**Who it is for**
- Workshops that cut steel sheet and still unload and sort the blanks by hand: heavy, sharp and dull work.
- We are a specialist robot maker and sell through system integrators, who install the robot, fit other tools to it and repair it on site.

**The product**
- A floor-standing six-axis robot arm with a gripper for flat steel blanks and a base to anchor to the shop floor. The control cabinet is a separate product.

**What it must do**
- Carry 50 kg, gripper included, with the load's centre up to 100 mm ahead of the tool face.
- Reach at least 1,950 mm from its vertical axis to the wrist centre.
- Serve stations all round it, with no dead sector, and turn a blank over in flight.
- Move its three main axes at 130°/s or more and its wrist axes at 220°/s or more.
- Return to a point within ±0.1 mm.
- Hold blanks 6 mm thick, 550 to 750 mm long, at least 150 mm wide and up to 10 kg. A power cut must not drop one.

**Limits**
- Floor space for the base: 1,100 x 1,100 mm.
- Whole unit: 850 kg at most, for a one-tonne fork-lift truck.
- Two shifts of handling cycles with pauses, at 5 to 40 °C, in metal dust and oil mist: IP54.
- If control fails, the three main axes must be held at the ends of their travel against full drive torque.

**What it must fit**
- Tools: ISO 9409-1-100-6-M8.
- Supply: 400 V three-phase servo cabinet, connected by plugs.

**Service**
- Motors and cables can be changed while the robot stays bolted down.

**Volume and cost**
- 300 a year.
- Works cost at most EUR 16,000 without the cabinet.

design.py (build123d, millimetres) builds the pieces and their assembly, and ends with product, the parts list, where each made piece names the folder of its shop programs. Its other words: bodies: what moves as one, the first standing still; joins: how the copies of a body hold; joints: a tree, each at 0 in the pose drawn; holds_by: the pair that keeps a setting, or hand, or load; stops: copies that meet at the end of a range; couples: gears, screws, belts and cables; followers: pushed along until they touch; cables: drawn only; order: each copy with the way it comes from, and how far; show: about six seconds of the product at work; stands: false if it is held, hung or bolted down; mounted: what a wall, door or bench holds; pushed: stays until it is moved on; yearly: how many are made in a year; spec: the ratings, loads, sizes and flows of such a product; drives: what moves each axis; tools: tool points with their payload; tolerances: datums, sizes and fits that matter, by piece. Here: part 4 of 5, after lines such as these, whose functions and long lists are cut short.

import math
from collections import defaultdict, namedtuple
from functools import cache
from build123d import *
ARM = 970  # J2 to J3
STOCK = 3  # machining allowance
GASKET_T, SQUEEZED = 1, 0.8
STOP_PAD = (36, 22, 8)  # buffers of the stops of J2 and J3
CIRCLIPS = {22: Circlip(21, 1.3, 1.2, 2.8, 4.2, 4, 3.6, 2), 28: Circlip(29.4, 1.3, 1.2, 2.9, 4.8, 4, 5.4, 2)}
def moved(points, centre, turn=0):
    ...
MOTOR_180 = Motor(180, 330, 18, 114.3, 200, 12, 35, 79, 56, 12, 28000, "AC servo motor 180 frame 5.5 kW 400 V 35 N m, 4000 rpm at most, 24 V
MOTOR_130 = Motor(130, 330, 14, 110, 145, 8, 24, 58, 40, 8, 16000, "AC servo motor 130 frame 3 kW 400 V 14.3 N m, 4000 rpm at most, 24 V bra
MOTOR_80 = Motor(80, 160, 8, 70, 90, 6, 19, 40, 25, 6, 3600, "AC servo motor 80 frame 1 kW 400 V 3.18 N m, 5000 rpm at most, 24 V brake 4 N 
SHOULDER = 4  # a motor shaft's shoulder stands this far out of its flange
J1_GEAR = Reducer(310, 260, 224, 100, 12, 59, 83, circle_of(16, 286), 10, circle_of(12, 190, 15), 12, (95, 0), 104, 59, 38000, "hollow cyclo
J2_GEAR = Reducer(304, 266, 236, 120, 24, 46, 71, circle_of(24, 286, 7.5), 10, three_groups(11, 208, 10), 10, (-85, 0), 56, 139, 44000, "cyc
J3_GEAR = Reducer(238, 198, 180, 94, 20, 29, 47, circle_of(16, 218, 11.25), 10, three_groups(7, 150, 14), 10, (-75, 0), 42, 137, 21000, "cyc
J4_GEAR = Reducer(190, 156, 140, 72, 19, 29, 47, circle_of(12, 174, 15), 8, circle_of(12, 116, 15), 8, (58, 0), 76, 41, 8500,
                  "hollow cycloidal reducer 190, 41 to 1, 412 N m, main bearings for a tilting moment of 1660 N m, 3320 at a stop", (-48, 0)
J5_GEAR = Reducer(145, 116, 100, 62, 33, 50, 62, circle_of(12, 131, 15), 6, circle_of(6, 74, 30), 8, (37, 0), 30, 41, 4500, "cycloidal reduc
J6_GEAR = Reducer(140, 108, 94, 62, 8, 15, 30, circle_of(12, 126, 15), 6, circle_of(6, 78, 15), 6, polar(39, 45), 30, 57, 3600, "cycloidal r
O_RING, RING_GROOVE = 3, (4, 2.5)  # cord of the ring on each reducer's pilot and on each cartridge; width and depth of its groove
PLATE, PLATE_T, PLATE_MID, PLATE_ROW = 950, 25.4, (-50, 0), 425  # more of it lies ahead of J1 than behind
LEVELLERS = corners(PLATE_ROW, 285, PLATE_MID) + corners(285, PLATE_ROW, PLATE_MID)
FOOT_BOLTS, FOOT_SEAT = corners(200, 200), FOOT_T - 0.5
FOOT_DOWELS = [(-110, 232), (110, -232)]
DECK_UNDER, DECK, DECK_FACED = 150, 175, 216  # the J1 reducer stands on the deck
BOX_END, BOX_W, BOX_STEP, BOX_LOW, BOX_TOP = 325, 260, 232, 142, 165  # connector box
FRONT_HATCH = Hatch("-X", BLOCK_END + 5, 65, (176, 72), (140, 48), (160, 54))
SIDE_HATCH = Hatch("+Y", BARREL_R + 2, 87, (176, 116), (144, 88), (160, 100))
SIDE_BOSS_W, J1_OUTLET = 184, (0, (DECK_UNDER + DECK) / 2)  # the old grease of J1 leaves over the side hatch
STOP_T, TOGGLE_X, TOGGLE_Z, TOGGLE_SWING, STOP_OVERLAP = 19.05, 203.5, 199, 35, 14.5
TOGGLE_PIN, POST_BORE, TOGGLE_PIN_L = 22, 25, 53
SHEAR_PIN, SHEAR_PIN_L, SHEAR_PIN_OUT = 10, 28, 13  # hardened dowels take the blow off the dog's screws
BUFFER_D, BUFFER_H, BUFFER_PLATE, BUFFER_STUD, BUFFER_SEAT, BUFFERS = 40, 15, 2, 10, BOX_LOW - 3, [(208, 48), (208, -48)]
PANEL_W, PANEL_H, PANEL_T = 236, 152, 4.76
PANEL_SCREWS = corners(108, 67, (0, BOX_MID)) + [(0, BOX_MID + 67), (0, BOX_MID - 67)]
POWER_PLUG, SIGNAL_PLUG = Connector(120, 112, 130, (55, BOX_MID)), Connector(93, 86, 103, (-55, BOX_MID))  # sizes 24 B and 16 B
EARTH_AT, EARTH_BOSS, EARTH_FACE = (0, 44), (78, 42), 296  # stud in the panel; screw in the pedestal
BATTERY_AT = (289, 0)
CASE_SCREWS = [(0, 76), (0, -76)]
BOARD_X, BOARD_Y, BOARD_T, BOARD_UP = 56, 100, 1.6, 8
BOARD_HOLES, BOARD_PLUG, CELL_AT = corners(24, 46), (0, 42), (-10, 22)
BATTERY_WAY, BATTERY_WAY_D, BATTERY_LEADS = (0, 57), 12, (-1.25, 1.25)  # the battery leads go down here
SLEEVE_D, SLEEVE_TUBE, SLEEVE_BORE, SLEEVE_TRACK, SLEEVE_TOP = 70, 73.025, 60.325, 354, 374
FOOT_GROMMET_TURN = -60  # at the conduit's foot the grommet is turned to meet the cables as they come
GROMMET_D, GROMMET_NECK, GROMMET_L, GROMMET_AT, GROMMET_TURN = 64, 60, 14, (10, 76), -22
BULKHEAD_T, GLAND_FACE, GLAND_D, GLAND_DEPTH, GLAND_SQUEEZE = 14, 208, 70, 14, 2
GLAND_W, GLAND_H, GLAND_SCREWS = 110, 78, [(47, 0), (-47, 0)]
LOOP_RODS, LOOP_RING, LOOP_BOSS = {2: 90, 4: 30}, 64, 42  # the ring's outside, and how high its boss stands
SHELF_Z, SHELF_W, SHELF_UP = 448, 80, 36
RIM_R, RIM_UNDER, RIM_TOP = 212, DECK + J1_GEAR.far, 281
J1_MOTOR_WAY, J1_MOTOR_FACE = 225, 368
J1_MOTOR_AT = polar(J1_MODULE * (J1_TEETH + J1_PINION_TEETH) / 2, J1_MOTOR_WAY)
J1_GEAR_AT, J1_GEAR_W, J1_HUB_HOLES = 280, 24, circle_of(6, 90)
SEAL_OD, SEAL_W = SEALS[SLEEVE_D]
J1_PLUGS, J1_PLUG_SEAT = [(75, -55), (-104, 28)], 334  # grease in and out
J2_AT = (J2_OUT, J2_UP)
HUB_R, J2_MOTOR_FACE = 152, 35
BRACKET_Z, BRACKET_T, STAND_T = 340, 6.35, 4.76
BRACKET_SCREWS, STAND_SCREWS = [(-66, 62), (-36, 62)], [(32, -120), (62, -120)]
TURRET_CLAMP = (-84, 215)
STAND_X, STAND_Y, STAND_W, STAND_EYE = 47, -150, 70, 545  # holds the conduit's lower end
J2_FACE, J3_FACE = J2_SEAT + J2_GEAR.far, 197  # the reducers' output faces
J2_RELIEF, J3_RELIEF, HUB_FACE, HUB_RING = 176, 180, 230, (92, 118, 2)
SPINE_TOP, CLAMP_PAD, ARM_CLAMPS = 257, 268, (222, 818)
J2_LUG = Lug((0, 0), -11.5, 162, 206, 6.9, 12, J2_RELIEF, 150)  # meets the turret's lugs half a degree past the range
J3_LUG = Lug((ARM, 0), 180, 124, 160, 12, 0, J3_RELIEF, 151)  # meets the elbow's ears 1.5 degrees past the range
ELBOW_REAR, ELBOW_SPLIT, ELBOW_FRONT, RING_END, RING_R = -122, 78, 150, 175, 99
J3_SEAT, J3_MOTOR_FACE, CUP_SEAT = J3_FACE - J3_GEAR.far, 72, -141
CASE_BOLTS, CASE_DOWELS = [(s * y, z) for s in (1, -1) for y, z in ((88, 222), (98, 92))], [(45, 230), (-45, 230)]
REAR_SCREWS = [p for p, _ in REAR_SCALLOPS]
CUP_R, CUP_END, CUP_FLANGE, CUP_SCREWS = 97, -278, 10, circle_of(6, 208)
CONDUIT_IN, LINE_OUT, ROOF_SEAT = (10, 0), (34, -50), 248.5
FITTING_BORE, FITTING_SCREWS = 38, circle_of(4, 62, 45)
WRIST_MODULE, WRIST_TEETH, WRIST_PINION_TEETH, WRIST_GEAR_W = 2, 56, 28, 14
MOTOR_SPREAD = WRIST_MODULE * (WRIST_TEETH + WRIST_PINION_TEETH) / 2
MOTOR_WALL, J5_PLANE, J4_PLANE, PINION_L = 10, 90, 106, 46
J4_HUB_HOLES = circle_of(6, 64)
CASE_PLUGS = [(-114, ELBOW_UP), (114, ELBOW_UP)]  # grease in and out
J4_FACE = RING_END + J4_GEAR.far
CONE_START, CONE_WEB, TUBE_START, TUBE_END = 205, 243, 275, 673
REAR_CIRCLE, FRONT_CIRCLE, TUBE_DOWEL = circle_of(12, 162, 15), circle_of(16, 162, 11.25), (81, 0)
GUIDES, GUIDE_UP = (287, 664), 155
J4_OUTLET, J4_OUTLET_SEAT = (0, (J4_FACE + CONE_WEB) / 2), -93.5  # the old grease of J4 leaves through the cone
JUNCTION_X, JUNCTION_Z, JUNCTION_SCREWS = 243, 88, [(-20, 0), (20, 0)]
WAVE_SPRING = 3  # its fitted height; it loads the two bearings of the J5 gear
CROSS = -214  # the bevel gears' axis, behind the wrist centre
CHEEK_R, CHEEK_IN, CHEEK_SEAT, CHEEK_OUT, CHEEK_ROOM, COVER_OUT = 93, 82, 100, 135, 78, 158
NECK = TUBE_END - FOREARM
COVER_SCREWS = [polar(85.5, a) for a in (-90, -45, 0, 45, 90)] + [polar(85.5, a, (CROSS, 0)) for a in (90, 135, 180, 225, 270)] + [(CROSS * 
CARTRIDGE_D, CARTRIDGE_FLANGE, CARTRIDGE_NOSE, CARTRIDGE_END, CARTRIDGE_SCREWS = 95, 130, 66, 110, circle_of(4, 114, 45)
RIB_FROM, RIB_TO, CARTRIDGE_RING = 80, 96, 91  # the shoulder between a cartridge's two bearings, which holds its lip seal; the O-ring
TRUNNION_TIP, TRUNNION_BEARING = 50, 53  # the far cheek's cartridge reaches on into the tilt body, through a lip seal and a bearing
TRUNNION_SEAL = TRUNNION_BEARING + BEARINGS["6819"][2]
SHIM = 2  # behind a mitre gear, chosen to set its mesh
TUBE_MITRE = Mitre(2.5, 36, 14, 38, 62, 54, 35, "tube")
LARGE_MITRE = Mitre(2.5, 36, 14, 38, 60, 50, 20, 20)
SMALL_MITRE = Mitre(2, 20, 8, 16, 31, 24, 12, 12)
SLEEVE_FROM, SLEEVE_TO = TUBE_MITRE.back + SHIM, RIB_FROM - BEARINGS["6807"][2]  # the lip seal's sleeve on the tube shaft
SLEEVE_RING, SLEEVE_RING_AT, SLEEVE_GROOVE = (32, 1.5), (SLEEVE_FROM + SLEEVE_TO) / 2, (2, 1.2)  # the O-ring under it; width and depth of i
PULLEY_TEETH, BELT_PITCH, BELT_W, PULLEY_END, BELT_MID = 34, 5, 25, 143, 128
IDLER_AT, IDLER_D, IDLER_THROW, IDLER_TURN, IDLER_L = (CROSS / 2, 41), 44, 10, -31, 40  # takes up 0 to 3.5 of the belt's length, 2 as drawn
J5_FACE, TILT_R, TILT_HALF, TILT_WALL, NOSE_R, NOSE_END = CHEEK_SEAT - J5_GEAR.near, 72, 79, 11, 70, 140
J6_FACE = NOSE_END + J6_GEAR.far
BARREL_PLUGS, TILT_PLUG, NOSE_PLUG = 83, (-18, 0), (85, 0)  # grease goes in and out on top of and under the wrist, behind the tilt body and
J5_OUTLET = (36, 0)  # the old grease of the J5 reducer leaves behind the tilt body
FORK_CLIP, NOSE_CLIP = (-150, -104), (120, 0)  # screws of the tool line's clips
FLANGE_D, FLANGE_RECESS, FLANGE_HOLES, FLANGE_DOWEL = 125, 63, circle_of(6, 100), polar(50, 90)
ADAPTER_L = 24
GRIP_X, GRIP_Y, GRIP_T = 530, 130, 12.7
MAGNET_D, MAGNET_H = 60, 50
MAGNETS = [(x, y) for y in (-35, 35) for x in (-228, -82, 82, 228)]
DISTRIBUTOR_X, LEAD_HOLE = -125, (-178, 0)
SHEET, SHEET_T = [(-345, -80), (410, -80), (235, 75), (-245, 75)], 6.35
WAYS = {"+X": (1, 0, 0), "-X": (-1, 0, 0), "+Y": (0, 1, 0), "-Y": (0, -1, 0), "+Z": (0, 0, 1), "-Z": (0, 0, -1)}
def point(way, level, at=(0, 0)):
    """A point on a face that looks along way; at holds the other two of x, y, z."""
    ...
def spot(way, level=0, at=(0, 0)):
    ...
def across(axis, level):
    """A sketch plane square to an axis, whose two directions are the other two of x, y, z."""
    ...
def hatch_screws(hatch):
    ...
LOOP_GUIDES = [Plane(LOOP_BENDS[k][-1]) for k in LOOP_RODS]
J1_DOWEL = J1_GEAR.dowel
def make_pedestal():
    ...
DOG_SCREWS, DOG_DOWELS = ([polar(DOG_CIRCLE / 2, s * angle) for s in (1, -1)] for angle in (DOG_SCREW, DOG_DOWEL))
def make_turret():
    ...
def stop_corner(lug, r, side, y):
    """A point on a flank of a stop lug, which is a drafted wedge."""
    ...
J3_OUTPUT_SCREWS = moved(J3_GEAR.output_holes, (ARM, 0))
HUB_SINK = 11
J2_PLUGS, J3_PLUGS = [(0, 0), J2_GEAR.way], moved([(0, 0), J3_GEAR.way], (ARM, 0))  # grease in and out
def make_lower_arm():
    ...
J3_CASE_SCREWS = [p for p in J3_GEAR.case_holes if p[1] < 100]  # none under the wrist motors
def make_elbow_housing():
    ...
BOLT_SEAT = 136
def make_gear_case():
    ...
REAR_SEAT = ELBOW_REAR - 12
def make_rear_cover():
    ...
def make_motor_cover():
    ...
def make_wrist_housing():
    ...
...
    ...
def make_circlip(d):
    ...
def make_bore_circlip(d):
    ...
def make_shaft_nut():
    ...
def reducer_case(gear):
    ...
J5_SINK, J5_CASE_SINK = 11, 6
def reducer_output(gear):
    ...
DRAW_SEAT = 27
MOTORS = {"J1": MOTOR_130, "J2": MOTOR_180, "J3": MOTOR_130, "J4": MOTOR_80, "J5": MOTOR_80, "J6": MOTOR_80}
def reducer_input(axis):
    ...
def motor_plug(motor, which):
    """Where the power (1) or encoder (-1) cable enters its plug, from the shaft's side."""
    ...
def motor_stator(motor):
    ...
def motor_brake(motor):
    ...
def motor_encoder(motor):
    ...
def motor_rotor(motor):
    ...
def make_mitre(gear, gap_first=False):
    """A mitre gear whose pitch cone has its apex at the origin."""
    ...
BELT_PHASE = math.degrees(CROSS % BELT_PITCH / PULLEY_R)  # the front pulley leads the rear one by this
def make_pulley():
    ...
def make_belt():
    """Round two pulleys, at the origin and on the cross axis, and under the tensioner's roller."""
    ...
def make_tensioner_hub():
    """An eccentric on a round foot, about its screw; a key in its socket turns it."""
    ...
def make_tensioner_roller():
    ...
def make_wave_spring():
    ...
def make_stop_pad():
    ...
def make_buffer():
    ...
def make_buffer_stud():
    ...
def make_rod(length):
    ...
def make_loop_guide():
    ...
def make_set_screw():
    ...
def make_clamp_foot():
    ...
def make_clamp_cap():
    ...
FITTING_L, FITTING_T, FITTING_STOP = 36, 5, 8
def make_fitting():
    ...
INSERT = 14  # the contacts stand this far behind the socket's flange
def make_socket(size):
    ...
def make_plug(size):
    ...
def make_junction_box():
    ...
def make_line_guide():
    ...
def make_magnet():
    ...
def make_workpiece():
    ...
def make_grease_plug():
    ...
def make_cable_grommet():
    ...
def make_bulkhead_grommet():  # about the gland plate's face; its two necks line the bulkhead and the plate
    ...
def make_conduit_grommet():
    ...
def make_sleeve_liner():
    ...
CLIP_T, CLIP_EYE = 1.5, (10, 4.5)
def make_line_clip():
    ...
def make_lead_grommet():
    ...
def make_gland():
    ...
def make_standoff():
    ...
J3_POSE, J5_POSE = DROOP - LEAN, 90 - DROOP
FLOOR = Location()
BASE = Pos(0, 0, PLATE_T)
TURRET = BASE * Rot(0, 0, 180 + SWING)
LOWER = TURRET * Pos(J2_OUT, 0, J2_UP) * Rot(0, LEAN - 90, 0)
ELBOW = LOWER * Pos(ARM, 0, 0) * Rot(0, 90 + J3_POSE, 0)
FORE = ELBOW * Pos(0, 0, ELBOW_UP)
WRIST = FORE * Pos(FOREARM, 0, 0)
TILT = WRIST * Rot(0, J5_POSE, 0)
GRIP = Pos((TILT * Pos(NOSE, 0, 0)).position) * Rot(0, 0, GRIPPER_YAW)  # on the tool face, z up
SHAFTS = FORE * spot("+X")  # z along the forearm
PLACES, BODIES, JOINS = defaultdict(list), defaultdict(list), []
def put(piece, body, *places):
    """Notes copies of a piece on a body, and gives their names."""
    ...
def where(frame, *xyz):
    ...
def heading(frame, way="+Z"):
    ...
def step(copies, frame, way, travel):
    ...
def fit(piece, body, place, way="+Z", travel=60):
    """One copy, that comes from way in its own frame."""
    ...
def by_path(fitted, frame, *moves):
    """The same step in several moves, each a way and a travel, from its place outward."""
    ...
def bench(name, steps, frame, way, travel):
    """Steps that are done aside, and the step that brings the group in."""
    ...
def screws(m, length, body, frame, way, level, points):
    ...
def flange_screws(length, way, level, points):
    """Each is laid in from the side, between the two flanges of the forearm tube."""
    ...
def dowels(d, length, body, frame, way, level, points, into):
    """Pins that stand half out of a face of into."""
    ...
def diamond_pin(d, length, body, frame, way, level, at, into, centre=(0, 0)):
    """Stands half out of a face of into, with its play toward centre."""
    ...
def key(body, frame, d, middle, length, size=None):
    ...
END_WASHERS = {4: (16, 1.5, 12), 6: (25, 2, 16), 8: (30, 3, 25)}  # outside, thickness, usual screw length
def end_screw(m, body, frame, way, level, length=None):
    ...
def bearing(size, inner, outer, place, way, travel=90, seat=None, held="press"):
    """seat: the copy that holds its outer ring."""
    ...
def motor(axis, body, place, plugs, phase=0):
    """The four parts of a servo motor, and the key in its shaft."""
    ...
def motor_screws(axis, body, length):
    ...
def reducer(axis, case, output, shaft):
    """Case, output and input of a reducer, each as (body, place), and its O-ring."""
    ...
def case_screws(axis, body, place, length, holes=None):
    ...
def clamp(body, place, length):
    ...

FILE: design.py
def fitting(body, place, length, turn=0):
    grommet, flange = fit("Conduit grommet", body, place * Rot(0, 0, turn), travel=20), fit("Conduit fitting", body, place)
    JOINS.append([grommet["put"][0], flange["put"][0], "press"])
    return [grommet, flange, screws(5, length, body, place, "+Z", FITTING_T, FITTING_SCREWS)]


def hatch_cover(piece, hatch):
    under = hatch.face + PANEL_T * sum(WAYS[hatch.way])
    return [step(put(piece, "base", BASE * across(hatch.way[1], under).location), BASE, hatch.way, 30), screws(5, 12, "base", BASE, hatch.way, under, hatch_screws(hatch))]


def loop_guide(section, length):
    """A ring round the free harness, on a rod that hangs from the deck."""
    place = BASE * Pos(section.origin) * Rot(0, 0, math.degrees(math.atan2(section.z_dir.Y, section.z_dir.X)))
    x, y, _ = section.origin
    roof = DECK_UNDER if math.hypot(x, y) < DECK_FACED / 2 else DECK_UNDER - STOCK
    return [fit(f"Rod M8x{length}", "base", place * Pos(0, 0, LOOP_BOSS - 12 + length), "-Z", 20), fit("Lock nut M8", "base", BASE * spot("-Z", roof, (x, y)), travel=length - 10),
            fit("Loop guide", "base", place, "-Z", 20)]


def junction_box(body, place):
    return [fit("Junction box", body, place, travel=30), screws(4, 16, body, place, "+Z", 8, JUNCTION_SCREWS)]


def lip_seal(d, body, place, seat, way="-Z", travel=30):
    seal = fit(f"Shaft seal {d}", body, place, way, travel)
    JOINS.append([seal["put"][0], seat, "press"])
    return seal


def plugs(body, frame, way, level, points):
    return step(put("Grease plug", body, *[frame * spot(way, level, p) for p in points]), frame, way, 20)


def cartridge_with_ring(frame, piece="Cartridge"):
    return [fit(piece, "forearm", frame), fit(f"O-ring {CARTRIDGE_D - 5}x{O_RING}", "forearm", frame * Pos(0, 0, CARTRIDGE_RING), "-Z", 40)]


def shimmed(body, frame, mitre):
    return fit(f"Shim {mitre.bore}", body, frame * Pos(0, 0, mitre.back), "-Z", 40)


def cross_drive(body, seat, phase, piece, keys, mitre, mitre_name, housing="Cartridge"):
    """A cartridge with its shaft, bearings, seals and mitre gear."""
    cartridge, frame = f"{housing}-{len(PLACES[housing]) + 1}", seat * Rot(0, 0, phase)
    inner = lambda z: bearing("6204", body, "forearm", frame * Pos(0, 0, z), "+Z", seat=cartridge)
    return [fit(piece, body, frame), inner(CARTRIDGE_NOSE), fit("Bearing spacer 20", body, frame * Pos(0, 0, RIB_FROM), travel=70),
            *bench(body + " cartridge", [*cartridge_with_ring(seat, housing), lip_seal(25, "forearm", seat * Pos(0, 0, RIB_FROM + 1), cartridge)], seat, "+Z", 90), inner(RIB_TO),
            shimmed(body, frame, mitre), key(body, frame, *keys[0]), fit(mitre_name, body, frame, "-Z", 40), *end_screw(6 if mitre.bore == 20 else 4, body, frame, "-Z", mitre.front), key(body, frame, *keys[1])]


def pulley(body, frame):
    return [fit("Pulley", body, frame, travel=50), *end_screw(6, body, frame, "+Z", PULLEY_END)]


def tensioner(body, place):
    ROLLERS[body] = place * Pos(IDLER_THROW, 0, 0)
    parts = put("Tensioner hub", "forearm", place) + put("Tensioner roller", body, ROLLERS[body])
    return [step(parts, place, "+Z", 50), screws(6, 50, "forearm", place, "+Z", IDLER_L, [(0, 0)])]


def stop_pad(body, place, into):
    pad = fit("Stop pad", body, place, travel=15)
    JOINS.append([pad["put"][0], into, "glue"])
    return pad


def lug_pad(lug, side):
    """Bonded to a flank of a stop lug of the arm."""
    r, y = (lug.start + lug.end) / 2, lug.tip + STOP_PAD[1] / 2 + 0.5
    middle, outward, rootward = (point("+Y", level, stop_corner(lug, at, side, level)) for at, level in ((r, y), (r + 1, y), (r, y + 1)))
    return stop_pad("lower arm", LOWER * Plane(middle, x_dir=outward - middle, z_dir=(outward - middle).cross(rootward - middle) * side).location, "Lower arm-1")


def line_clip(body, place):
    return [fit("Line clip", body, place, travel=20), screws(5, 8, body, place, "+Z", CLIP_T, [(0, 0)])]


CASES, ROTORS, DRIVEN_BY, ROLLERS = {}, {}, {}, {}

# Every screw is set with medium thread locker, which also seals the through threads. Motor flanges, reducer output faces, sockets
# and the forearm's flanges are bedded in liquid gasket. Neither these nor the grease in the gear rooms is drawn

# J1
J1_PLACE, J1_CASE = BASE * Pos(0, 0, DECK), TURRET * Pos(0, 0, DECK) * Rot(0, 0, J1_MOTOR_WAY)
J1_WHEEL = J1_CASE * Pos(0, 0, J1_GEAR_AT - DECK)
on_turret = [
    fit("Turret", "turret", TURRET),
    *bench("J1 reducer", [*reducer("J1", ("turret", J1_CASE), ("base", J1_PLACE), ("J1 input", J1_CASE)), fit("Centre gear", "J1 input", J1_WHEEL),
                          screws(6, 25, "J1 input", J1_WHEEL, "+Z", J1_GEAR_W - 7, J1_HUB_HOLES)], TURRET, "-Z", 90),
    case_screws("J1", "turret", J1_CASE, 40, J1_GEAR.case_holes[1:]), diamond_pin(8, 24, "base", BASE, "-Z", DECK, J1_DOWEL, "J1 reducer output-1"),
    step(put("Dog dowel", "turret", *[TURRET * Pos(*p, RIM_UNDER - SHEAR_PIN_OUT) for p in DOG_DOWELS]), TURRET, "-Z", SHEAR_PIN_L),
    fit("Stop dog", "turret", TURRET * Pos(0, 0, RIM_UNDER - STOP_T), "-Z", 20), screws(10, 35, "turret", TURRET, "-Z", RIM_UNDER - STOP_T, DOG_SCREWS),
]
TOGGLE_PLACE, PIN_PLACE = (BASE * spot("+X", x, (0, TOGGLE_Z)) for x in (TOGGLE_X, TOGGLE_X - TOGGLE_CLIP - CIRCLIPS[TOGGLE_PIN].slot - 0.1))
GLAND = BASE * spot("+X", GLAND_FACE, GROMMET_AT)
FIXED_GROMMET, BUFFER_PLACES = GLAND * Rot(0, 0, GROMMET_TURN), [BASE * Pos(*p, BUFFER_SEAT) for p in BUFFERS]
on_pedestal = [
    fit("Pedestal", "base", BASE), fit("Cable sleeve", "base", BASE, travel=120),
    *[step(put("Buffer stud", "base", place) + put("Buffer", "base", place), BASE, "+Z", 15) for place in BUFFER_PLACES],
    fit("Stop toggle", "J1 toggle", TOGGLE_PLACE, "+Y", 110), fit("Toggle pin", "base", PIN_PLACE, travel=60), fit("Circlip 22", "base", PIN_PLACE * Pos(0, 0, TOGGLE_CLIP + 0.1), "-Z", 8),
    *bench("turret", on_turret, BASE, "+Z", 220), screws(12, 45, "base", BASE, "-Z", DECK_UNDER, J1_GEAR.output_holes),
    *[s for section, length in zip(LOOP_GUIDES, LOOP_RODS.values()) for s in loop_guide(section, length)],
]
JOINS += [[f"Buffer-{k}", f"Buffer stud-{k}", "glue"] for k in (1, 2)]  # as they are sold
JOINS += [["Cable sleeve-1", "Pedestal-1", "press"], ["Bulkhead grommet-1", "Pedestal-1", "press"], ["Lead grommet-1", "Pedestal-1", "press"], ["Shaft seal-1", "Turret-1", "press"],
          ["Toggle pin-1", "Pedestal-1", "press"], ["Circlip 22-1", "Toggle pin-1", "snap"], ["Sleeve liner-1", "Cable sleeve-1", "press"], ["Cable grommet-1", "Cable shelf-1", "press"],
          *[[f"Dog dowel-{k}", "Turret-1", "press"] for k in (1, 2)]]
PANEL_PLACE, BATTERY = BASE * spot("+X", BOX_END + SQUEEZED), BASE * spot("+Z", BOX_TOP, BATTERY_AT)
POWER_PLACE, SIGNAL_PLACE = (PANEL_PLACE * Pos(*plug.at, PANEL_T) for plug in (POWER_PLUG, SIGNAL_PLUG))
SHELF, MOVING_GROMMET = TURRET * Pos(0, SHELF_OUT, SHELF_Z) * Rot(0, 0, 180), TURRET * Pos(0, 0, SHELF_Z + STAND_T / 2) * Rot(0, 180, 0)
order = [
    fit("Floor plate", "base", FLOOR),
    step(put("Lock nut M16", "base", *[Pos(*p, PLATE_T) for p in LEVELLERS]), FLOOR, "+Z", 30),
    step(put("Levelling screw", "base", *[Pos(*p, 70) for p in LEVELLERS]), FLOOR, "+Z", 75),
    dowels(12, 24, "base", FLOOR, "+Z", PLATE_T, FOOT_DOWELS, "Floor plate-1"),
    *bench("base", on_pedestal, FLOOR, "+Z", 100), screws(20, 50, "base", BASE, "+Z", FOOT_SEAT, FOOT_BOLTS),  # on bare spot faces: they also earth the floor plate
    fit("Shaft seal", "turret", TURRET * Pos(0, 0, J1_MOTOR_FACE - SEAL_W), travel=30), fit("Sleeve liner", "base", BASE, travel=240),
    *bench("cable shelf", [fit("Cable shelf", "turret", SHELF), fit("Cable grommet", "turret", MOVING_GROMMET, travel=30)], SHELF, "+Y", 150), screws(8, 20, "turret", SHELF, "+Y", STAND_T, SHELF_HOLES),
    *bench("J1 motor", [*motor("J1", "turret", TURRET * spot("-Z", J1_MOTOR_FACE, J1_MOTOR_AT), -45, -J1_MOTOR_WAY), fit("J1 pinion", "J1 rotor", ROTORS["J1"] * Pos(0, 0, SHOULDER), travel=70),
                        *end_screw(8, "J1 rotor", ROTORS["J1"], "+Z", SHOULDER + J1_PINION_SEAT)], TURRET, "+Z", 110),
    motor_screws("J1", "turret", 30), plugs("turret", TURRET, "+Z", J1_PLUG_SEAT, J1_PLUGS), plugs("base", BASE, "+Y", SIDE_HATCH.face, [J1_OUTLET]),
]

# J2 and the lower arm
J2_CASE = TURRET * spot("-Y", J2_FACE, J2_AT)
order += [
    *bench("J2 reducer", reducer("J2", ("turret", J2_CASE), ("lower arm", LOWER * spot("-Y", J2_FACE)), ("J2 rotor", J2_CASE)), TURRET, "+Y", 150), case_screws("J2", "turret", J2_CASE, 45),
    *bench("J2 motor", motor("J2", "turret", TURRET * spot("+Y", J2_MOTOR_FACE, J2_AT), -90), TURRET, "-Y", 100), motor_screws("J2", "turret", 35),
    screws(12, 80, "J2 rotor", J2_CASE, "-Z", DRAW_SEAT, [(0, 0)]),
    diamond_pin(8, 24, "lower arm", LOWER, "+Y", J2_FACE, J2_GEAR.dowel, "J2 reducer output-1"),
    *bench("lower arm", [fit("Lower arm", "lower arm", LOWER), *[lug_pad(lug, side) for lug in (J2_LUG, J3_LUG) for side in (1, -1)]], LOWER, "+Y", 90),
    screws(10, 40, "lower arm", LOWER, "+Y", HUB_FACE - HUB_SINK, J2_GEAR.output_holes),
    plugs("lower arm", LOWER, "+Y", HUB_FACE + 2, J2_PLUGS),
]

# elbow: J3, and the three wrist motors on their gear case
J3_CASE, J4_PLACE, HALF_PITCH = ELBOW * spot("-Y", J3_FACE), FORE * spot("-X", J4_FACE), 180 / WRIST_PINION_TEETH
J6_PHASE = 180 / SMALL_MITRE.teeth
INNER, SPACER = SHAFTS * Rot(0, 0, J6_PHASE), SHAFTS * Pos(0, 0, J6_MOTOR_FACE)
on_gear_case = [
    fit("Gear case", "elbow", ELBOW),
    *bench("J6 spacer", [fit("Motor spacer", "elbow", SPACER), lip_seal(45, "elbow", FORE * spot("-X", REAR_BEARING - 1), "Motor spacer-1")], FORE, "-X", 30),
    # The rear bearing is pressed on the J5 gear on the bench. For the front one the gear's hub stands on an anvil, which passes the spacer before the J6 motor shuts it.
    *bench("J5 gear", [fit("J5 gear", "J5 tube", SHAFTS), bearing("6809", "J5 tube", "elbow", SHAFTS * Pos(0, 0, REAR_BEARING), "-Z", 30)], FORE, "+X", 120),
    *bench("J4 reducer", [*reducer("J4", ("elbow", J4_PLACE), ("forearm", J4_PLACE), ("J4 input", J4_PLACE)), fit("J4 gear", "J4 input", SHAFTS, "-Z", 20),
                          screws(4, 16, "J4 input", SHAFTS, "-Z", J4_PLANE + 5, J4_HUB_HOLES)], FORE, "+X", 150),
    case_screws("J4", "elbow", J4_PLACE, 35), bearing("6809", "J5 tube", "forearm", SHAFTS * Pos(0, 0, FRONT_BEARING), "+Z", 30), plugs("elbow", ELBOW, "+X", ELBOW_FRONT - 1, CASE_PLUGS),
    *bench("J6 motor", [*motor("J6", "elbow", SPACER, 90, J6_PHASE), fit("Quill", "J6 rotor", INNER), fit("Set screw", "J6 rotor", INNER * spot("+X", QUILL_HUB / 2, QUILL_SCREW.points[0]), travel=12)], FORE, "-X", 160),
    motor_screws("J6", "elbow", 80),
]
for axis, y, turn in (("J4", MOTOR_SPREAD, Pos(0, 0, SHOULDER + PINION_L) * Rot(180, 0, 0)), ("J5", -MOTOR_SPREAD, Pos(0, 0, SHOULDER))):
    on_gear_case += [
        *bench(axis + " motor", [*motor(axis, "elbow", FORE * spot("+X", ELBOW_SPLIT, (y, 0)), 90, HALF_PITCH), step(put("Wrist pinion", axis + " rotor", ROTORS[axis] * turn), FORE, "+X", 50),
                                 *end_screw(6, axis + " rotor", ROTORS[axis], "+Z", SHOULDER + PINION_L, 25)], FORE, "-X", 70),
        motor_screws(axis, "elbow", 18)]

on_elbow = [
    fit("Elbow housing", "elbow", ELBOW),
    *bench("J3 reducer", reducer("J3", ("elbow", J3_CASE), ("lower arm", LOWER * spot("-Y", J3_FACE, (ARM, 0))), ("J3 rotor", J3_CASE)), ELBOW, "+Y", 80), case_screws("J3", "elbow", J3_CASE, 40, J3_CASE_SCREWS),
    *bench("J3 motor", motor("J3", "elbow", ELBOW * spot("+Y", J3_MOTOR_FACE), -90), ELBOW, "-Y", 290),
    motor_screws("J3", "elbow", 30),  # a quarter-inch bit socket on 350 of extension reaches them along the motor's flutes
    screws(8, 60, "J3 rotor", J3_CASE, "-Z", DRAW_SEAT, [(0, 0)]),
    diamond_pin(8, 24, "lower arm", LOWER, "+Y", J3_FACE, *moved([J3_GEAR.dowel], (ARM, 0)), "J3 reducer output-1", (ARM, 0)),
    dowels(8, 24, "elbow", ELBOW, "+X", ELBOW_SPLIT, CASE_DOWELS, "Elbow housing-1"),
    *bench("gear case", on_gear_case, ELBOW, "+X", 260), screws(12, 80, "elbow", ELBOW, "+X", BOLT_SEAT, CASE_BOLTS),
]
order += [*bench("elbow", on_elbow, LOWER, "-Y", 80), screws(10, 40, "lower arm", LOWER, "+Y", HUB_FACE - HUB_SINK, J3_OUTPUT_SCREWS),
          plugs("lower arm", LOWER, "+Y", HUB_FACE - 1, J3_PLUGS)]

# wrist
NEAR_CROSS, FAR_CROSS, NECK_CROSS = (WRIST * Pos(CROSS, 0, 0) * spot(way) for way in ("+Y", "-Y", "-X"))
NEAR_J5, FAR_J5 = WRIST * spot("+Y"), WRIST * spot("-Y")
J5_CASE, J6_CASE, J6_OUTPUT = NEAR_J5 * Pos(0, 0, J5_FACE), TILT * spot("-X", J6_FACE), GRIP * Pos(0, 0, FLANGE_T)
J6_TURN = J5_POSE - J6_PHASE + BELT_PHASE
J6_INPUT, J6_MITRE = J6_CASE * Rot(0, 0, J6_TURN), TILT * spot("+X") * Rot(0, 0, -J6_TURN)
INNER_MITRE, J5_INPUT = NECK_CROSS * Rot(0, 0, -J6_PHASE), NEAR_J5 * Rot(0, 0, -BELT_PHASE)
on_tilt_body = [
    fit("Tilt body", "tilt", TILT),
    *bench("J6 reducer", [*reducer("J6", ("tilt", J6_CASE), ("flange", J6_OUTPUT), ("J6 input", J6_INPUT)), bearing("6204", "J6 input", "tilt", J6_MITRE * Pos(0, 0, SMALL_MITRE.back + SHIM), "-Z", 40),
                          fit("Bearing washer", "J6 input", J6_MITRE * Pos(0, 0, SMALL_MITRE.back), "-Z", 30),  # through it the end screw clamps the gear and the bearing's inner ring
                          key("J6 input", J6_MITRE, 12, SMALL_KEY, 10), fit("Small mitre gear", "J6 input", J6_MITRE, "-Z", 30),
                          *end_screw(4, "J6 input", J6_MITRE, "-Z", SMALL_MITRE.front)], TILT, "+X", 150),
    case_screws("J6", "tilt", J6_CASE, 25), plugs("tilt", TILT, "-X", 1 - TILT_R, [TILT_PLUG, J5_OUTLET]), plugs("tilt", TILT, "+Z", NOSE_R - 4, [NOSE_PLUG]),
    bearing("6819", "forearm", "tilt", FAR_J5 * Pos(0, 0, TRUNNION_BEARING), "+Z", 40, "Tilt body-1", "glue"),  # its inner ring slides on the trunnion
    lip_seal(CARTRIDGE_D, "tilt", FAR_J5 * Pos(0, 0, TRUNNION_SEAL), "Tilt body-1", "+Z"),
]
on_inner_shaft = [fit("Inner shaft", "J6 rotor", INNER), bearing("6803", "J6 rotor", "J5 tube", SHAFTS * Pos(0, 0, TAIL_BEARING), "-Z", 80)]
# The nut clamps mitre gear, shim, sleeve, both inner rings and their spacer against the tube shaft's shoulder. The spacer is lapped until the bearings have no end play.
on_tube_shaft = [
    fit("Tube shaft", "J5 tube", SHAFTS), lip_seal(INNER_TRACK, "J5 tube", NECK_CROSS * Pos(0, 0, APEX - INNER_SHOULDER + 1), "Tube shaft-1"),
    bearing("6807", "J5 tube", "forearm", NECK_CROSS * Pos(0, 0, RIB_TO), "-Z", seat="Cartridge-1"), fit("Bearing spacer 35", "J5 tube", NECK_CROSS * Pos(0, 0, RIB_FROM), "-Z", 80),
    *bench("neck cartridge", cartridge_with_ring(NECK_CROSS), NECK_CROSS, "-Z", 90), bearing("6807", "J5 tube", "forearm", NECK_CROSS * Pos(0, 0, SLEEVE_TO), "-Z", seat="Cartridge-1"),
    fit("O-ring {}x{}".format(*SLEEVE_RING), "J5 tube", NECK_CROSS * Pos(0, 0, SLEEVE_RING_AT), "-Z", 50),
    fit("Seal sleeve", "J5 tube", NECK_CROSS * Pos(0, 0, SLEEVE_FROM), "-Z", 50), lip_seal(38, "forearm", NECK_CROSS * Pos(0, 0, CARTRIDGE_NOSE - 0.5), "Cartridge-1", travel=50),
    shimmed("J5 tube", NECK_CROSS, TUBE_MITRE), key("J5 tube", SHAFTS, *TUBE_KEY), fit("Tube mitre gear", "J5 tube", NECK_CROSS, "-Z", 60),
    fit("Shaft nut", "J5 tube", SHAFTS * Pos(0, 0, APEX - TUBE_MITRE.front), travel=15),
    *bench("inner shaft", on_inner_shaft, FORE, "-X", 600), bearing("6001", "J6 rotor", "J5 tube", SHAFTS * Pos(0, 0, INNER_SHOULDER), "+Z", 40, "Tube shaft-1", "glue"),
    fit("Circlip 28", "J5 tube", SHAFTS * Pos(0, 0, CIRCLIP_AT), travel=25),
    shimmed("J6 rotor", INNER_MITRE, SMALL_MITRE), by_path(key("J6 rotor", INNER, *INNER_KEY), INNER, ("+X", 4), ("+Z", 25)),
    fit("Small mitre gear", "J6 rotor", INNER_MITRE, "-Z", 30), *end_screw(4, "J6 rotor", INNER_MITRE, "-Z", SMALL_MITRE.front),
]
JOINS += [["Circlip 28-1", "Tube shaft-1", "snap"], ["Bearing 6803 inner ring-1", "Inner shaft-1", "press"], *[[f"Bearing 6809 inner ring-{k}", "J5 gear-1", "press"] for k in (1, 2)]]
on_wrist = [
    fit("Wrist housing", "forearm", WRIST), *bench("tilt body", on_tilt_body, WRIST, "+X", 260),
    *bench("J5 reducer", [*reducer("J5", ("forearm", J5_CASE), ("tilt", TILT * spot("+Y", J5_FACE)), ("J5 input", J5_INPUT * Pos(0, 0, J5_FACE))), key("J5 input", J5_INPUT, 20, PULLEY_KEY, 20),
                          diamond_pin(6, 16, "tilt", TILT, "-Y", J5_FACE, J5_GEAR.dowel, "J5 reducer output-1")], WRIST, "+Y", 100),
    case_screws("J5", "forearm", J5_CASE, 16), screws(8, 65, "tilt", TILT, "+Y", J5_FACE + J5_GEAR.length - J5_SINK, J5_GEAR.output_holes),
    *bench("drive shafts", on_tube_shaft, WRIST, "-X", 130), screws(6, 20, "forearm", NECK_CROSS, "+Z", CARTRIDGE_END, CARTRIDGE_SCREWS),
]
J6_SHAFT = ("J6 cross shaft", J6_CROSS_KEYS, SMALL_MITRE, "Small mitre gear")
for body, frame, phase, shaft in (("J5 cross", NEAR_CROSS, 0, ("J5 cross shaft", J5_CROSS_KEYS, LARGE_MITRE, "Large mitre gear")), ("J6 cross", FAR_CROSS, 0, J6_SHAFT), ("J6 trunnion", FAR_J5, BELT_PHASE, (*J6_SHAFT, "Trunnion"))):
    on_wrist += [*bench(body, cross_drive(body, frame, phase, *shaft), frame, "+Z", 140), screws(6, 20, "forearm", frame, "+Z", CARTRIDGE_END, CARTRIDGE_SCREWS), *pulley(body, frame * Rot(0, 0, phase))]
on_wrist += [
    *pulley("J5 input", J5_INPUT),
    *[s for body, way, side in (("J5 idler", "+Y", 1), ("J6 idler", "-Y", -1)) for s in tensioner(body, WRIST * spot(way, side * CHEEK_SEAT, IDLER_AT) * Rot(0, 0, -side * IDLER_TURN))],
    {"put": put("Belt", "forearm", FAR_J5 * Pos(0, 0, -2 * BELT_MID), FAR_J5), "in_place": "wound"},  # each belt really slides on together with its two pulleys
    *[plugs("forearm", WRIST, way, s * BARREL_PLUGS, [(CROSS, 0)]) for way, s in (("+Z", 1), ("-Z", -1))],
    dowels(6, 16, "forearm", WRIST, "-X", NECK, [TUBE_DOWEL], "Wrist housing-1"),
    fit("Forearm tube", "forearm", SHAFTS, "-Z", 550), *flange_screws(35, "-Z", FRONT_BACK, FRONT_CIRCLE),
]
on_cone = [
    fit("Forearm cone", "forearm", SHAFTS), lip_seal(45, "forearm", SHAFTS * Pos(0, 0, CONE_SEAL), "Forearm cone-1", "+Z", 50),
    fit("Wave spring", "forearm", SHAFTS * Pos(0, 0, SPRING_SEAT - WAVE_SPRING), "-Z", 35), plugs("forearm", SHAFTS, "-X", J4_OUTLET_SEAT, [J4_OUTLET]),
]
JUNCTION = FORE * Pos(JUNCTION_X, 0, JUNCTION_Z)
FORK_CLIP_AT, NOSE_CLIP_AT = WRIST * spot("+Z", CHEEK_R, FORK_CLIP), TILT * spot("-Y", 1 - NOSE_R, NOSE_CLIP)
order += [
    diamond_pin(6, 16, "forearm", FORE, "+X", J4_FACE, J4_GEAR.dowel, "J4 reducer output-1"),
    *bench("cone", on_cone, FORE, "+X", 50), screws(8, 35, "forearm", SHAFTS, "+Z", CONE_WEB, J4_GEAR.output_holes),
    dowels(6, 16, "forearm", SHAFTS, "+Z", TUBE_START, [TUBE_DOWEL], "Forearm cone-1"),
    # The two coned splines stand out of the tube and enter in sight, one after the other and on any tooth, as the pulleys are turned a little.
    *bench("wrist", on_wrist, FORE, "+X", 140), *flange_screws(40, "+Z", REAR_BACK, REAR_CIRCLE),
    diamond_pin(6, 16, "flange", GRIP, "-Z", FLANGE_T, J6_GEAR.dowel, "J6 reducer output-1"),
    fit("Tool flange", "flange", GRIP, "-Z", 30), screws(6, 20, "flange", GRIP, "-Z", 7, J6_GEAR.output_holes), plugs("flange", GRIP, "-Z", FLANGE_PLUG_SEAT, [(0, 0)]),
    *line_clip("forearm", FORK_CLIP_AT), *line_clip("tilt", NOSE_CLIP_AT),
]

# harness fittings and covers
STAND, CUP, REAR = TURRET * Pos(STAND_X, STAND_Y, BRACKET_Z), ELBOW * Pos(0, -SQUEEZED, 0), ELBOW * Pos(-SQUEEZED, 0, 0)
CONDUIT_FOOT, CONDUIT_HEAD = STAND * spot("-Y", 0, (0, STAND_UP)), ELBOW * spot("+Z", ROOF_SEAT, CONDUIT_IN)
order += [
    fit("Clamp bracket", "turret", TURRET * Pos(0, 0, BRACKET_Z), "+Y", 220), screws(8, 20, "turret", TURRET, "+Z", BRACKET_Z + BRACKET_T, BRACKET_SCREWS),
    *clamp("turret", TURRET * Pos(*TURRET_CLAMP, BRACKET_Z + BRACKET_T), 50),
    fit("Conduit stand", "turret", STAND, "-Y", 100), screws(8, 20, "turret", STAND, "+Z", STAND_T, STAND_HOLES), *fitting("turret", CONDUIT_FOOT, 10, FOOT_GROMMET_TURN),
    *[s for x in ARM_CLAMPS for s in clamp("lower arm", LOWER * spot("+Y", CLAMP_PAD, (x, 0)), 55)],
    *fitting("elbow", CONDUIT_HEAD, 12), fit("Cable gland", "elbow", ELBOW * spot("+Z", ROOF_SEAT, LINE_OUT), travel=20),
    *junction_box("forearm", JUNCTION), step(put("Lock nut M8", "forearm", *[FORE * Pos(x, 0, z) for x, z in zip(GUIDES, GUIDE_SEATS)]), FORE, "+Z", 20),
    step(put("Line guide", "forearm", *[FORE * Pos(x, 0, 0) for x in GUIDES]), FORE, "+Z", 30),
    fit("Bulkhead grommet", "base", FIXED_GROMMET, travel=150), fit("Gland plate", "base", GLAND, travel=130), screws(6, 16, "base", GLAND, "+Z", PANEL_T, GLAND_SCREWS),
    *hatch_cover("Front hatch", FRONT_HATCH), *hatch_cover("Side hatch", SIDE_HATCH),
    screws(6, 12, "base", BASE, "+X", EARTH_FACE, [EARTH_BOSS]), fit("Panel gasket", "base", BASE * spot("+X", BOX_END), travel=20),
    *bench("panel", [fit("Connector panel", "base", PANEL_PLACE), screws(6, 16, "base", PANEL_PLACE, "-Z", 0, [EARTH_AT]), fit("Lock nut M6", "base", PANEL_PLACE * Pos(*EARTH_AT, PANEL_T), travel=20)], PANEL_PLACE, "+Z", 60),
    screws(5, 12, "base", PANEL_PLACE, "+Z", PANEL_T, PANEL_SCREWS),
    fit("Base socket", "base", POWER_PLACE, travel=40), fit("Signal socket", "base", SIGNAL_PLACE, travel=40), screws(4, 8, "base", PANEL_PLACE, "+Z", PANEL_T + 4, SOCKET_SCREWS),
    fit("Cabinet plug", "base", POWER_PLACE, travel=40), fit("Signal plug", "base", SIGNAL_PLACE, travel=40),
    fit("Lead grommet", "base", BATTERY * Pos(*BATTERY_WAY), travel=20), step(put("Standoff", "base", *[BATTERY * Pos(*p) for p in BOARD_HOLES]), BATTERY, "+Z", 15), fit("Battery board", "base", BATTERY * Pos(0, 0, BOARD_UP), travel=20),
    screws(3, 6, "base", BATTERY, "+Z", BOARD_UP + BOARD_T, BOARD_HOLES),
    fit("Battery gasket", "base", BATTERY, travel=50), fit("Battery case", "base", BATTERY * Pos(0, 0, SQUEEZED), travel=50), screws(4, 10, "base", BATTERY, "+Z", SQUEEZED + CASE_EAR, CASE_SCREWS),
    fit("Motor gasket", "elbow", ELBOW * spot("-Y", CUP_SEAT), travel=140), fit("Motor cover", "elbow", CUP, "-Y", 140), screws(5, 22, "elbow", CUP, "-Y", CUP_SEAT - CUP_FLANGE, CUP_SCREWS),
    fit("Rear gasket", "elbow", ELBOW * spot("+X", ELBOW_REAR - GASKET_T), "-Z", 60), fit("Rear cover", "elbow", REAR, "-X", 60), screws(6, 22, "elbow", REAR, "-X", REAR_SEAT, REAR_SCREWS),
    *[s for side in (WRIST, WRIST * Rot(180, 0, 0)) for s in (
        fit("Wrist gasket", "forearm", side * spot("+Y", CHEEK_OUT), travel=40), fit("Wrist cover", "forearm", side * Pos(0, SQUEEZED, 0), "+Y", 40),
        screws(5, 20, "forearm", side, "+Y", SQUEEZED + COVER_SEAT, COVER_SCREWS))],
]

# gripper
GRIP_TOP, GRIP_UNDER = -ADAPTER_L, -ADAPTER_L - GRIP_T
on_gripper = [
    fit("Gripper plate", "flange", GRIP * Pos(0, 0, GRIP_UNDER)),
    step(put("Electromagnet", "flange", *[GRIP * Pos(*p, GRIP_UNDER) for p in MAGNETS]), GRIP, "-Z", 20), screws(6, 25, "flange", GRIP, "+Z", GRIP_TOP, MAGNETS),
    *junction_box("flange", GRIP * Pos(DISTRIBUTOR_X, 0, GRIP_TOP)),
]
order += [
    *bench("adapter", [fit("Adapter", "flange", GRIP), dowels(8, 16, "flange", GRIP, "+Z", 0, [FLANGE_DOWEL], "Adapter-1")], GRIP, "-Z", 30),
    *bench("gripper", on_gripper, GRIP, "-Z", 60), screws(8, 45, "flange", GRIP, "-Z", GRIP_UNDER, FLANGE_HOLES),
    fit("Workpiece", "flange", GRIP * Pos(0, 0, GRIP_UNDER - MAGNET_H - SHEET_T), "-Z", 30),
]
JOINS += [["Workpiece-1", magnet, "magnet"] for magnet in BODIES["flange"] if magnet.startswith("Electromagnet")]


def copies(name, piece):
    return [place * piece for place in PLACES[name]]


if __name__ == "__main__":
    assembly = Compound(children=[
        PLACES["Turret"][0] * make_turret(),  # Turret-1
        PLACES["Centre gear"][0] * make_centre_gear(),  # Centre gear-1
        PLACES["Pedestal"][0] * make_pedestal(),  # Pedestal-1
        PLACES["Cable sleeve"][0] * make_cable_sleeve(),  # Cable sleeve-1
        PLACES["Floor plate"][0] * make_floor_plate(),  # Floor plate-1
        PLACES["J1 pinion"][0] * make_j1_pinion(),  # J1 pinion-1
        PLACES["Lower arm"][0] * make_lower_arm(),  # Lower arm-1
        PLACES["Gear case"][0] * make_gear_case(),  # Gear case-1
        PLACES["Motor spacer"][0] * make_motor_spacer(),  # Motor spacer-1
        PLACES["J5 gear"][0] * make_j5_gear(),  # J5 gear-1
        PLACES["J4 gear"][0] * make_j4_gear(),  # J4 gear-1
        *copies("Wrist pinion", make_wrist_pinion()),  # Wrist pinion
        PLACES["Elbow housing"][0] * make_elbow_housing(),  # Elbow housing-1
        PLACES["Tilt body"][0] * make_tilt_body(),  # Tilt body-1
        PLACES["Inner shaft"][0] * make_inner_shaft(),  # Inner shaft-1
        PLACES["Quill"][0] * make_quill(),  # Quill-1
        PLACES["Tube shaft"][0] * make_tube_shaft(),  # Tube shaft-1
        *copies("Cartridge", make_cartridge()),  # Cartridge
        PLACES["Trunnion"][0] * make_trunnion(),  # Trunnion-1
        PLACES["Wrist housing"][0] * make_wrist_housing(),  # Wrist housing-1
        PLACES["J5 cross shaft"][0] * make_j5_cross_shaft(),  # J5 cross shaft-1
        *copies("J6 cross shaft", make_j6_cross_shaft()),  # J6 cross shaft
        PLACES["Forearm cone"][0] * make_forearm_cone(),  # Forearm cone-1
        PLACES["Forearm tube"][0] * make_forearm_tube(),  # Forearm tube-1
        PLACES["Tool flange"][0] * make_tool_flange(),  # Tool flange-1
        PLACES["Clamp bracket"][0] * make_clamp_bracket(),  # Clamp bracket-1
        PLACES["Conduit stand"][0] * make_conduit_stand(),  # Conduit stand-1
        PLACES["Cable shelf"][0] * make_cable_shelf(),  # Cable shelf-1
        PLACES["Stop dog"][0] * make_stop_dog(),  # Stop dog-1
        PLACES["Stop toggle"][0] * make_stop_toggle(),  # Stop toggle-1
        PLACES["Toggle pin"][0] * make_toggle_pin(),  # Toggle pin-1
        PLACES["Gland plate"][0] * make_gland_plate(),  # Gland plate-1
        PLACES["Front hatch"][0] * make_front_hatch(),  # Front hatch-1
        PLACES["Side hatch"][0] * make_side_hatch(),  # Side hatch-1
        PLACES["Panel gasket"][0] * make_panel_gasket(),  # Panel gasket-1
        PLACES["Connector panel"][0] * make_connector_panel(),  # Connector panel-1
        PLACES["Battery board"][0] * make_battery_board(),  # Battery board-1
        PLACES["Battery gasket"][0] * make_battery_gasket(),  # Battery gasket-1
        PLACES["Battery case"][0] * make_battery_case(),  # Battery case-1
        PLACES["Motor gasket"][0] * make_motor_gasket(),  # Motor gasket-1
        PLACES["Motor cover"][0] * make_motor_cover(),  # Motor cover-1
        PLACES["Rear gasket"][0] * make_rear_gasket(),  # Rear gasket-1
        PLACES["Rear cover"][0] * make_rear_cover(),  # Rear cover-1
        *copies("Wrist gasket", make_wrist_gasket()),  # Wrist gasket
        *copies("Wrist cover", make_wrist_cover()),  # Wrist cover
        PLACES["Gripper plate"][0] * make_gripper_plate(),  # Gripper plate-1
        PLACES["Adapter"][0] * make_adapter(),  # Adapter-1
        *copies("Motor 130 stator", motor_stator(MOTOR_130)),  # Motor 130 stator
        *copies("Motor 130 brake", motor_brake(MOTOR_130)),  # Motor 130 brake
        *copies("Motor 130 encoder", motor_encoder(MOTOR_130)),  # Motor 130 encoder
        *copies("Motor 130 rotor", motor_rotor(MOTOR_130)),  # Motor 130 rotor
        PLACES["Motor 180 stator"][0] * motor_stator(MOTOR_180),  # Motor 180 stator-1
        PLACES["Motor 180 brake"][0] * motor_brake(MOTOR_180),  # Motor 180 brake-1
        PLACES["Motor 180 encoder"][0] * motor_encoder(MOTOR_180),  # Motor 180 encoder-1
        PLACES["Motor 180 rotor"][0] * motor_rotor(MOTOR_180),  # Motor 180 rotor-1
        *copies("Motor 80 stator", motor_stator(MOTOR_80)),  # Motor 80 stator
        *copies("Motor 80 brake", motor_brake(MOTOR_80)),  # Motor 80 brake
        *copies("Motor 80 encoder", motor_encoder(MOTOR_80)),  # Motor 80 encoder
        *copies("Motor 80 rotor", motor_rotor(MOTOR_80)),  # Motor 80 rotor
        PLACES["J1 reducer case"][0] * reducer_case(J1_GEAR),  # J1 reducer case-1
        PLACES["J1 reducer output"][0] * reducer_output(J1_GEAR),  # J1 reducer output-1
        PLACES["J1 reducer input"][0] * reducer_input("J1"),  # J1 reducer input-1
        PLACES["J2 reducer case"][0] * reducer_case(J2_GEAR),  # J2 reducer case-1
        PLACES["J2 reducer output"][0] * reducer_output(J2_GEAR),  # J2 reducer output-1
        PLACES["J2 reducer input"][0] * reducer_input("J2"),  # J2 reducer input-1
        PLACES["J4 reducer case"][0] * reducer_case(J4_GEAR),  # J4 reducer case-1
        PLACES["J4 reducer output"][0] * reducer_output(J4_GEAR),  # J4 reducer output-1
        PLACES["J4 reducer input"][0] * reducer_input("J4"),  # J4 reducer input-1
        PLACES["J3 reducer case"][0] * reducer_case(J3_GEAR),  # J3 reducer case-1
        PLACES["J3 reducer output"][0] * reducer_output(J3_GEAR),  # J3 reducer output-1
        PLACES["J3 reducer input"][0] * reducer_input("J3"),  # J3 reducer input-1
        PLACES["J6 reducer case"][0] * reducer_case(J6_GEAR),  # J6 reducer case-1
        PLACES["J6 reducer output"][0] * reducer_output(J6_GEAR),  # J6 reducer output-1
        PLACES["J6 reducer input"][0] * reducer_input("J6"),  # J6 reducer input-1
        PLACES["J5 reducer case"][0] * reducer_case(J5_GEAR),  # J5 reducer case-1
        PLACES["J5 reducer output"][0] * reducer_output(J5_GEAR),  # J5 reducer output-1
        PLACES["J5 reducer input"][0] * reducer_input("J5"),  # J5 reducer input-1
        PLACES["Cable grommet"][0] * make_cable_grommet(),  # Cable grommet-1
        PLACES["Bulkhead grommet"][0] * make_bulkhead_grommet(),  # Bulkhead grommet-1
        *copies("Conduit grommet", make_conduit_grommet()),  # Conduit grommet
        *copies("Loop guide", make_loop_guide()),  # Loop guide
        PLACES["Rod M8x90"][0] * make_rod(90),  # Rod M8x90-1
        PLACES["Rod M8x30"][0] * make_rod(30),  # Rod M8x30-1
        PLACES["Sleeve liner"][0] * make_sleeve_liner(),  # Sleeve liner-1
        *copies("Lock nut M16", make_lock_nut(16)),  # Lock nut M16
        *copies("Levelling screw", make_leveller()),  # Levelling screw
        PLACES["Shaft seal"][0] * make_shaft_seal(SLEEVE_D),  # Shaft seal-1
        *copies("Shaft seal 45", make_shaft_seal(45)),  # Shaft seal 45
        PLACES["Shaft seal 38"][0] * make_shaft_seal(38),  # Shaft seal 38-1
        *copies("Shaft seal 25", make_shaft_seal(25)),  # Shaft seal 25
        PLACES["Shaft seal 16"][0] * make_shaft_seal(INNER_TRACK),  # Shaft seal 16-1
        PLACES["Shaft seal 95"][0] * make_shaft_seal(CARTRIDGE_D),  # Shaft seal 95-1
        *copies("Buffer", make_buffer()),  # Buffer
        *copies("Buffer stud", make_buffer_stud()),  # Buffer stud
        *copies("Dog dowel", make_dowel(SHEAR_PIN, SHEAR_PIN_L)),  # Dog dowel

        *copies("Grease plug", make_grease_plug()),  # Grease plug
        *copies("Stop pad", make_stop_pad()),  # Stop pad
        *copies("Small mitre gear", make_mitre(SMALL_MITRE)),  # Small mitre gear
        PLACES["Wave spring"][0] * make_wave_spring(),  # Wave spring-1
        PLACES["Bearing spacer 35"][0] * ring(35.05, 38, RIB_TO - RIB_FROM),  # Bearing spacer 35-1
        PLACES["Seal sleeve"][0] * ring(35.02, 38, SLEEVE_TO - SLEEVE_FROM),  # Seal sleeve-1
        PLACES["Tube mitre gear"][0] * make_mitre(TUBE_MITRE, True),  # Tube mitre gear-1
        PLACES["Shim 35"][0] * ring(35.05, 45, SHIM),  # Shim 35-1
        PLACES["Shaft nut"][0] * make_shaft_nut(),  # Shaft nut-1
        PLACES["Bearing washer"][0] * ring(12.05, 26, SHIM),  # Bearing washer-1
        PLACES["Circlip 28"][0] * make_bore_circlip(NOSE_BORE),  # Circlip 28-1
        PLACES["Circlip 22"][0] * make_circlip(TOGGLE_PIN),  # Circlip 22-1
        *copies("Shim 12", ring(12.05, 17, SHIM)),  # Shim 12
        PLACES["Shim 20"][0] * ring(20.05, 28, SHIM),  # Shim 20-1
        *copies("Bearing spacer 20", ring(20.02, 25, RIB_TO - RIB_FROM)),  # Bearing spacer 20
        PLACES["Set screw"][0] * make_set_screw(),  # Set screw-1
        PLACES["Large mitre gear"][0] * make_mitre(LARGE_MITRE),  # Large mitre gear-1
        *copies("Pulley", make_pulley()),  # Pulley
        *copies("Tensioner hub", make_tensioner_hub()),  # Tensioner hub
        *copies("Tensioner roller", make_tensioner_roller()),  # Tensioner roller
        *copies("Belt", make_belt()),  # Belt
        *copies("Conduit clamp foot", make_clamp_foot()),  # Conduit clamp foot
        *copies("Conduit clamp cap", make_clamp_cap()),  # Conduit clamp cap
        *copies("Conduit fitting", make_fitting()),  # Conduit fitting
        PLACES["Cable gland"][0] * make_gland(),  # Cable gland-1
        *copies("Junction box", make_junction_box()),  # Junction box
        *copies("Lock nut M8", make_lock_nut(8)),  # Lock nut M8
        *copies("Line guide", make_line_guide()),  # Line guide
        PLACES["Lock nut M6"][0] * make_lock_nut(6),  # Lock nut M6-1
        *copies("Line clip", make_line_clip()),  # Line clip
        PLACES["Base socket"][0] * make_socket(POWER_PLUG),  # Base socket-1
        PLACES["Cabinet plug"][0] * make_plug(POWER_PLUG),  # Cabinet plug-1
        PLACES["Signal socket"][0] * make_socket(SIGNAL_PLUG),  # Signal socket-1
        PLACES["Signal plug"][0] * make_plug(SIGNAL_PLUG),  # Signal plug-1
        PLACES["Lead grommet"][0] * make_lead_grommet(),  # Lead grommet-1
        *copies("Standoff", make_standoff()),  # Standoff
        *copies("Electromagnet", make_magnet()),  # Electromagnet
        PLACES["Workpiece"][0] * make_workpiece(),  # Workpiece-1
        *copies("Bearing 6809 inner ring", make_inner_ring("6809")),  # Bearing 6809 inner ring
        *copies("Bearing 6809 outer ring", make_outer_ring("6809")),  # Bearing 6809 outer ring
        PLACES["Bearing 6803 inner ring"][0] * make_inner_ring("6803"),  # Bearing 6803 inner ring-1
        PLACES["Bearing 6803 outer ring"][0] * make_outer_ring("6803"),  # Bearing 6803 outer ring-1
        *copies("Bearing 6204 inner ring", make_inner_ring("6204")),  # Bearing 6204 inner ring
        *copies("Bearing 6204 outer ring", make_outer_ring("6204")),  # Bearing 6204 outer ring
        PLACES["Bearing 6819 inner ring"][0] * make_inner_ring("6819"),  # Bearing 6819 inner ring-1
        PLACES["Bearing 6819 outer ring"][0] * make_outer_ring("6819"),  # Bearing 6819 outer ring-1
        *copies("Bearing 6807 inner ring", make_inner_ring("6807")),  # Bearing 6807 inner ring
        *copies("Bearing 6807 outer ring", make_outer_ring("6807")),  # Bearing 6807 outer ring
        PLACES["Bearing 6001 inner ring"][0] * make_inner_ring("6001"),  # Bearing 6001 inner ring-1
        PLACES["Bearing 6001 outer ring"][0] * make_outer_ring("6001"),  # Bearing 6001 outer ring-1
        PLACES["O-ring 255x3"][0] * make_o_ring(J1_GEAR.pilot),  # O-ring 255x3-1
        PLACES["O-ring 261x3"][0] * make_o_ring(J2_GEAR.pilot),  # O-ring 261x3-1
        PLACES["O-ring 151x3"][0] * make_o_ring(J4_GEAR.pilot),  # O-ring 151x3-1
        PLACES["O-ring 193x3"][0] * make_o_ring(J3_GEAR.pilot),  # O-ring 193x3-1
        PLACES["O-ring 103x3"][0] * make_o_ring(J6_GEAR.pilot),  # O-ring 103x3-1
        PLACES["O-ring 111x3"][0] * make_o_ring(J5_GEAR.pilot),  # O-ring 111x3-1
        *copies("O-ring 90x3", make_o_ring(CARTRIDGE_D)),  # O-ring 90x3
        PLACES["O-ring 32x1.5"][0] * round_cord(*SLEEVE_RING),  # O-ring 32x1.5-1
        *copies("Key 8x7x40", make_key(24, 40)),  # Key 8x7x40
        PLACES["Key 10x8x56"][0] * make_key(35, 56),  # Key 10x8x56-1
        *copies("Key 6x6x25", make_key(19, 25)),  # Key 6x6x25
        *copies("Key 4x4x10", make_key(12, 10)),  # Key 4x4x10
        PLACES["Key 6x4x18"][0] * make_key("tube", 18),  # Key 6x4x18-1
        *copies("Key 6x6x20", make_key(19, 20)),  # Key 6x6x20
        PLACES["End washer 8"][0] * ring(8.4, *END_WASHERS[8][:2]),  # End washer 8-1
        *copies("End washer 6", ring(6.4, *END_WASHERS[6][:2])),  # End washer 6
        *copies("End washer 4", ring(4.4, *END_WASHERS[4][:2])),  # End washer 4
        *copies("Dowel 8x24", make_dowel(8, 24)),  # Dowel 8x24
        *copies("Dowel 12x24", make_dowel(12, 24)),  # Dowel 12x24
        *copies("Diamond pin 8x24", make_diamond_pin(8, 24)),  # Diamond pin 8x24
        *copies("Diamond pin 6x16", make_diamond_pin(6, 16)),  # Diamond pin 6x16
        *copies("Dowel 6x16", make_dowel(6, 16)),  # Dowel 6x16
        PLACES["Dowel 8x16"][0] * make_dowel(8, 16),  # Dowel 8x16-1
        *copies("Screw M3x6", make_screw(3, 6)),  # Screw M3x6
        *copies("Screw M4x8", make_screw(4, 8)),  # Screw M4x8
        *copies("Screw M4x10", make_screw(4, 10)),  # Screw M4x10
        *copies("Screw M4x12", make_screw(4, 12)),  # Screw M4x12
        *copies("Screw M4x16", make_screw(4, 16)),  # Screw M4x16
        *copies("Screw M5x8", make_screw(5, 8)),  # Screw M5x8
        *copies("Screw M5x10", make_screw(5, 10)),  # Screw M5x10
        *copies("Screw M5x12", make_screw(5, 12)),  # Screw M5x12
        *copies("Screw M5x20", make_screw(5, 20)),  # Screw M5x20
        *copies("Screw M5x22", make_screw(5, 22)),  # Screw M5x22
        PLACES["Screw M6x12"][0] * make_screw(6, 12),  # Screw M6x12-1
        *copies("Screw M6x16", make_screw(6, 16)),  # Screw M6x16
        *copies("Screw M6x18", make_screw(6, 18)),  # Screw M6x18
        *copies("Screw M6x20", make_screw(6, 20)),  # Screw M6x20
        *copies("Screw M6x22", make_screw(6, 22)),  # Screw M6x22
        *copies("Screw M6x25", make_screw(6, 25)),  # Screw M6x25
        *copies("Screw M6x50", make_screw(6, 50)),  # Screw M6x50
        *copies("Screw M6x55", make_screw(6, 55)),  # Screw M6x55
        *copies("Screw M6x80", make_screw(6, 80)),  # Screw M6x80
        *copies("Screw M8x20", make_screw(8, 20)),  # Screw M8x20
        PLACES["Screw M8x25"][0] * make_screw(8, 25),  # Screw M8x25-1
        *copies("Screw M8x30", make_screw(8, 30)),  # Screw M8x30
        *copies("Screw M8x35", make_screw(8, 35)),  # Screw M8x35
        *copies("Screw M8x40", make_screw(8, 40)),  # Screw M8x40
        *copies("Screw M8x45", make_screw(8, 45)),  # Screw M8x45
        PLACES["Screw M8x60"][0] * make_screw(8, 60),  # Screw M8x60-1
        *copies("Screw M8x65", make_screw(8, 65)),  # Screw M8x65
        *copies("Screw M10x35", make_screw(10, 35)),  # Screw M10x35
        *copies("Screw M10x40", make_screw(10, 40)),  # Screw M10x40
        *copies("Screw M10x45", make_screw(10, 45)),  # Screw M10x45
        *copies("Screw M12x35", make_screw(12, 35)),  # Screw M12x35
        *copies("Screw M12x45", make_screw(12, 45)),  # Screw M12x45
        *copies("Screw M12x80", make_screw(12, 80)),  # Screw M12x80
        *copies("Screw M20x50", make_screw(20, 50)),  # Screw M20x50
    ])


# ================================================================ cables
FRAMES = {"base": BASE, "turret": TURRET, "lower arm": LOWER, "elbow": ELBOW, "forearm": FORE, "tilt": TILT, "flange": GRIP}


def cable(d, finish, *points):
    """Points are (body, xyz) or (body, xyz, way), in the body's frame or in a frame that stands fourth."""
    frames = [p[3] if len(p) > 3 else FRAMES[p[0]] for p in points]
    spots = [Vector(where(frame, *p[1])) for frame, p in zip(frames, points)]
    legs = [(b - a).normalized() for a, b in zip(spots, spots[1:])]
    ways = [Vector(heading(frame, p[2])) if len(p) > 2 else a + b for frame, p, a, b in zip(frames, points, legs[:1] + legs, legs + legs[-1:])]
    return {"d": d, "finish": finish, "through": [[p[0], list(s), [round(v, 4) for v in w.normalized()]] for p, s, w in zip(points, spots, ways)]}


def plug_end(name, body):
    axis, kind = name.split()
    return body, motor_plug(MOTORS[axis], 1 if kind == "power" else -1), "-Z", CASES[axis]


CONTACTS = BOX_END + SQUEEZED + PANEL_T - INSERT
# Where each cable of the harness leaves its socket, from the socket's middle
PINS = {"J1 power": (8, -24), "J2 power": (8, 8), "J3 power": (-8, 24), "J4 power": (-8, 40), "J5 power": (-8, -40), "J6 power": (-8, -8),
        "J1 encoder": (-10, 30), "J2 encoder": (0, 10), "J3 encoder": (10, -10), "J4 encoder": (10, 30), "J5 encoder": (10, -30), "J6 encoder": (-10, -10), "tool line": (-10, -30)}
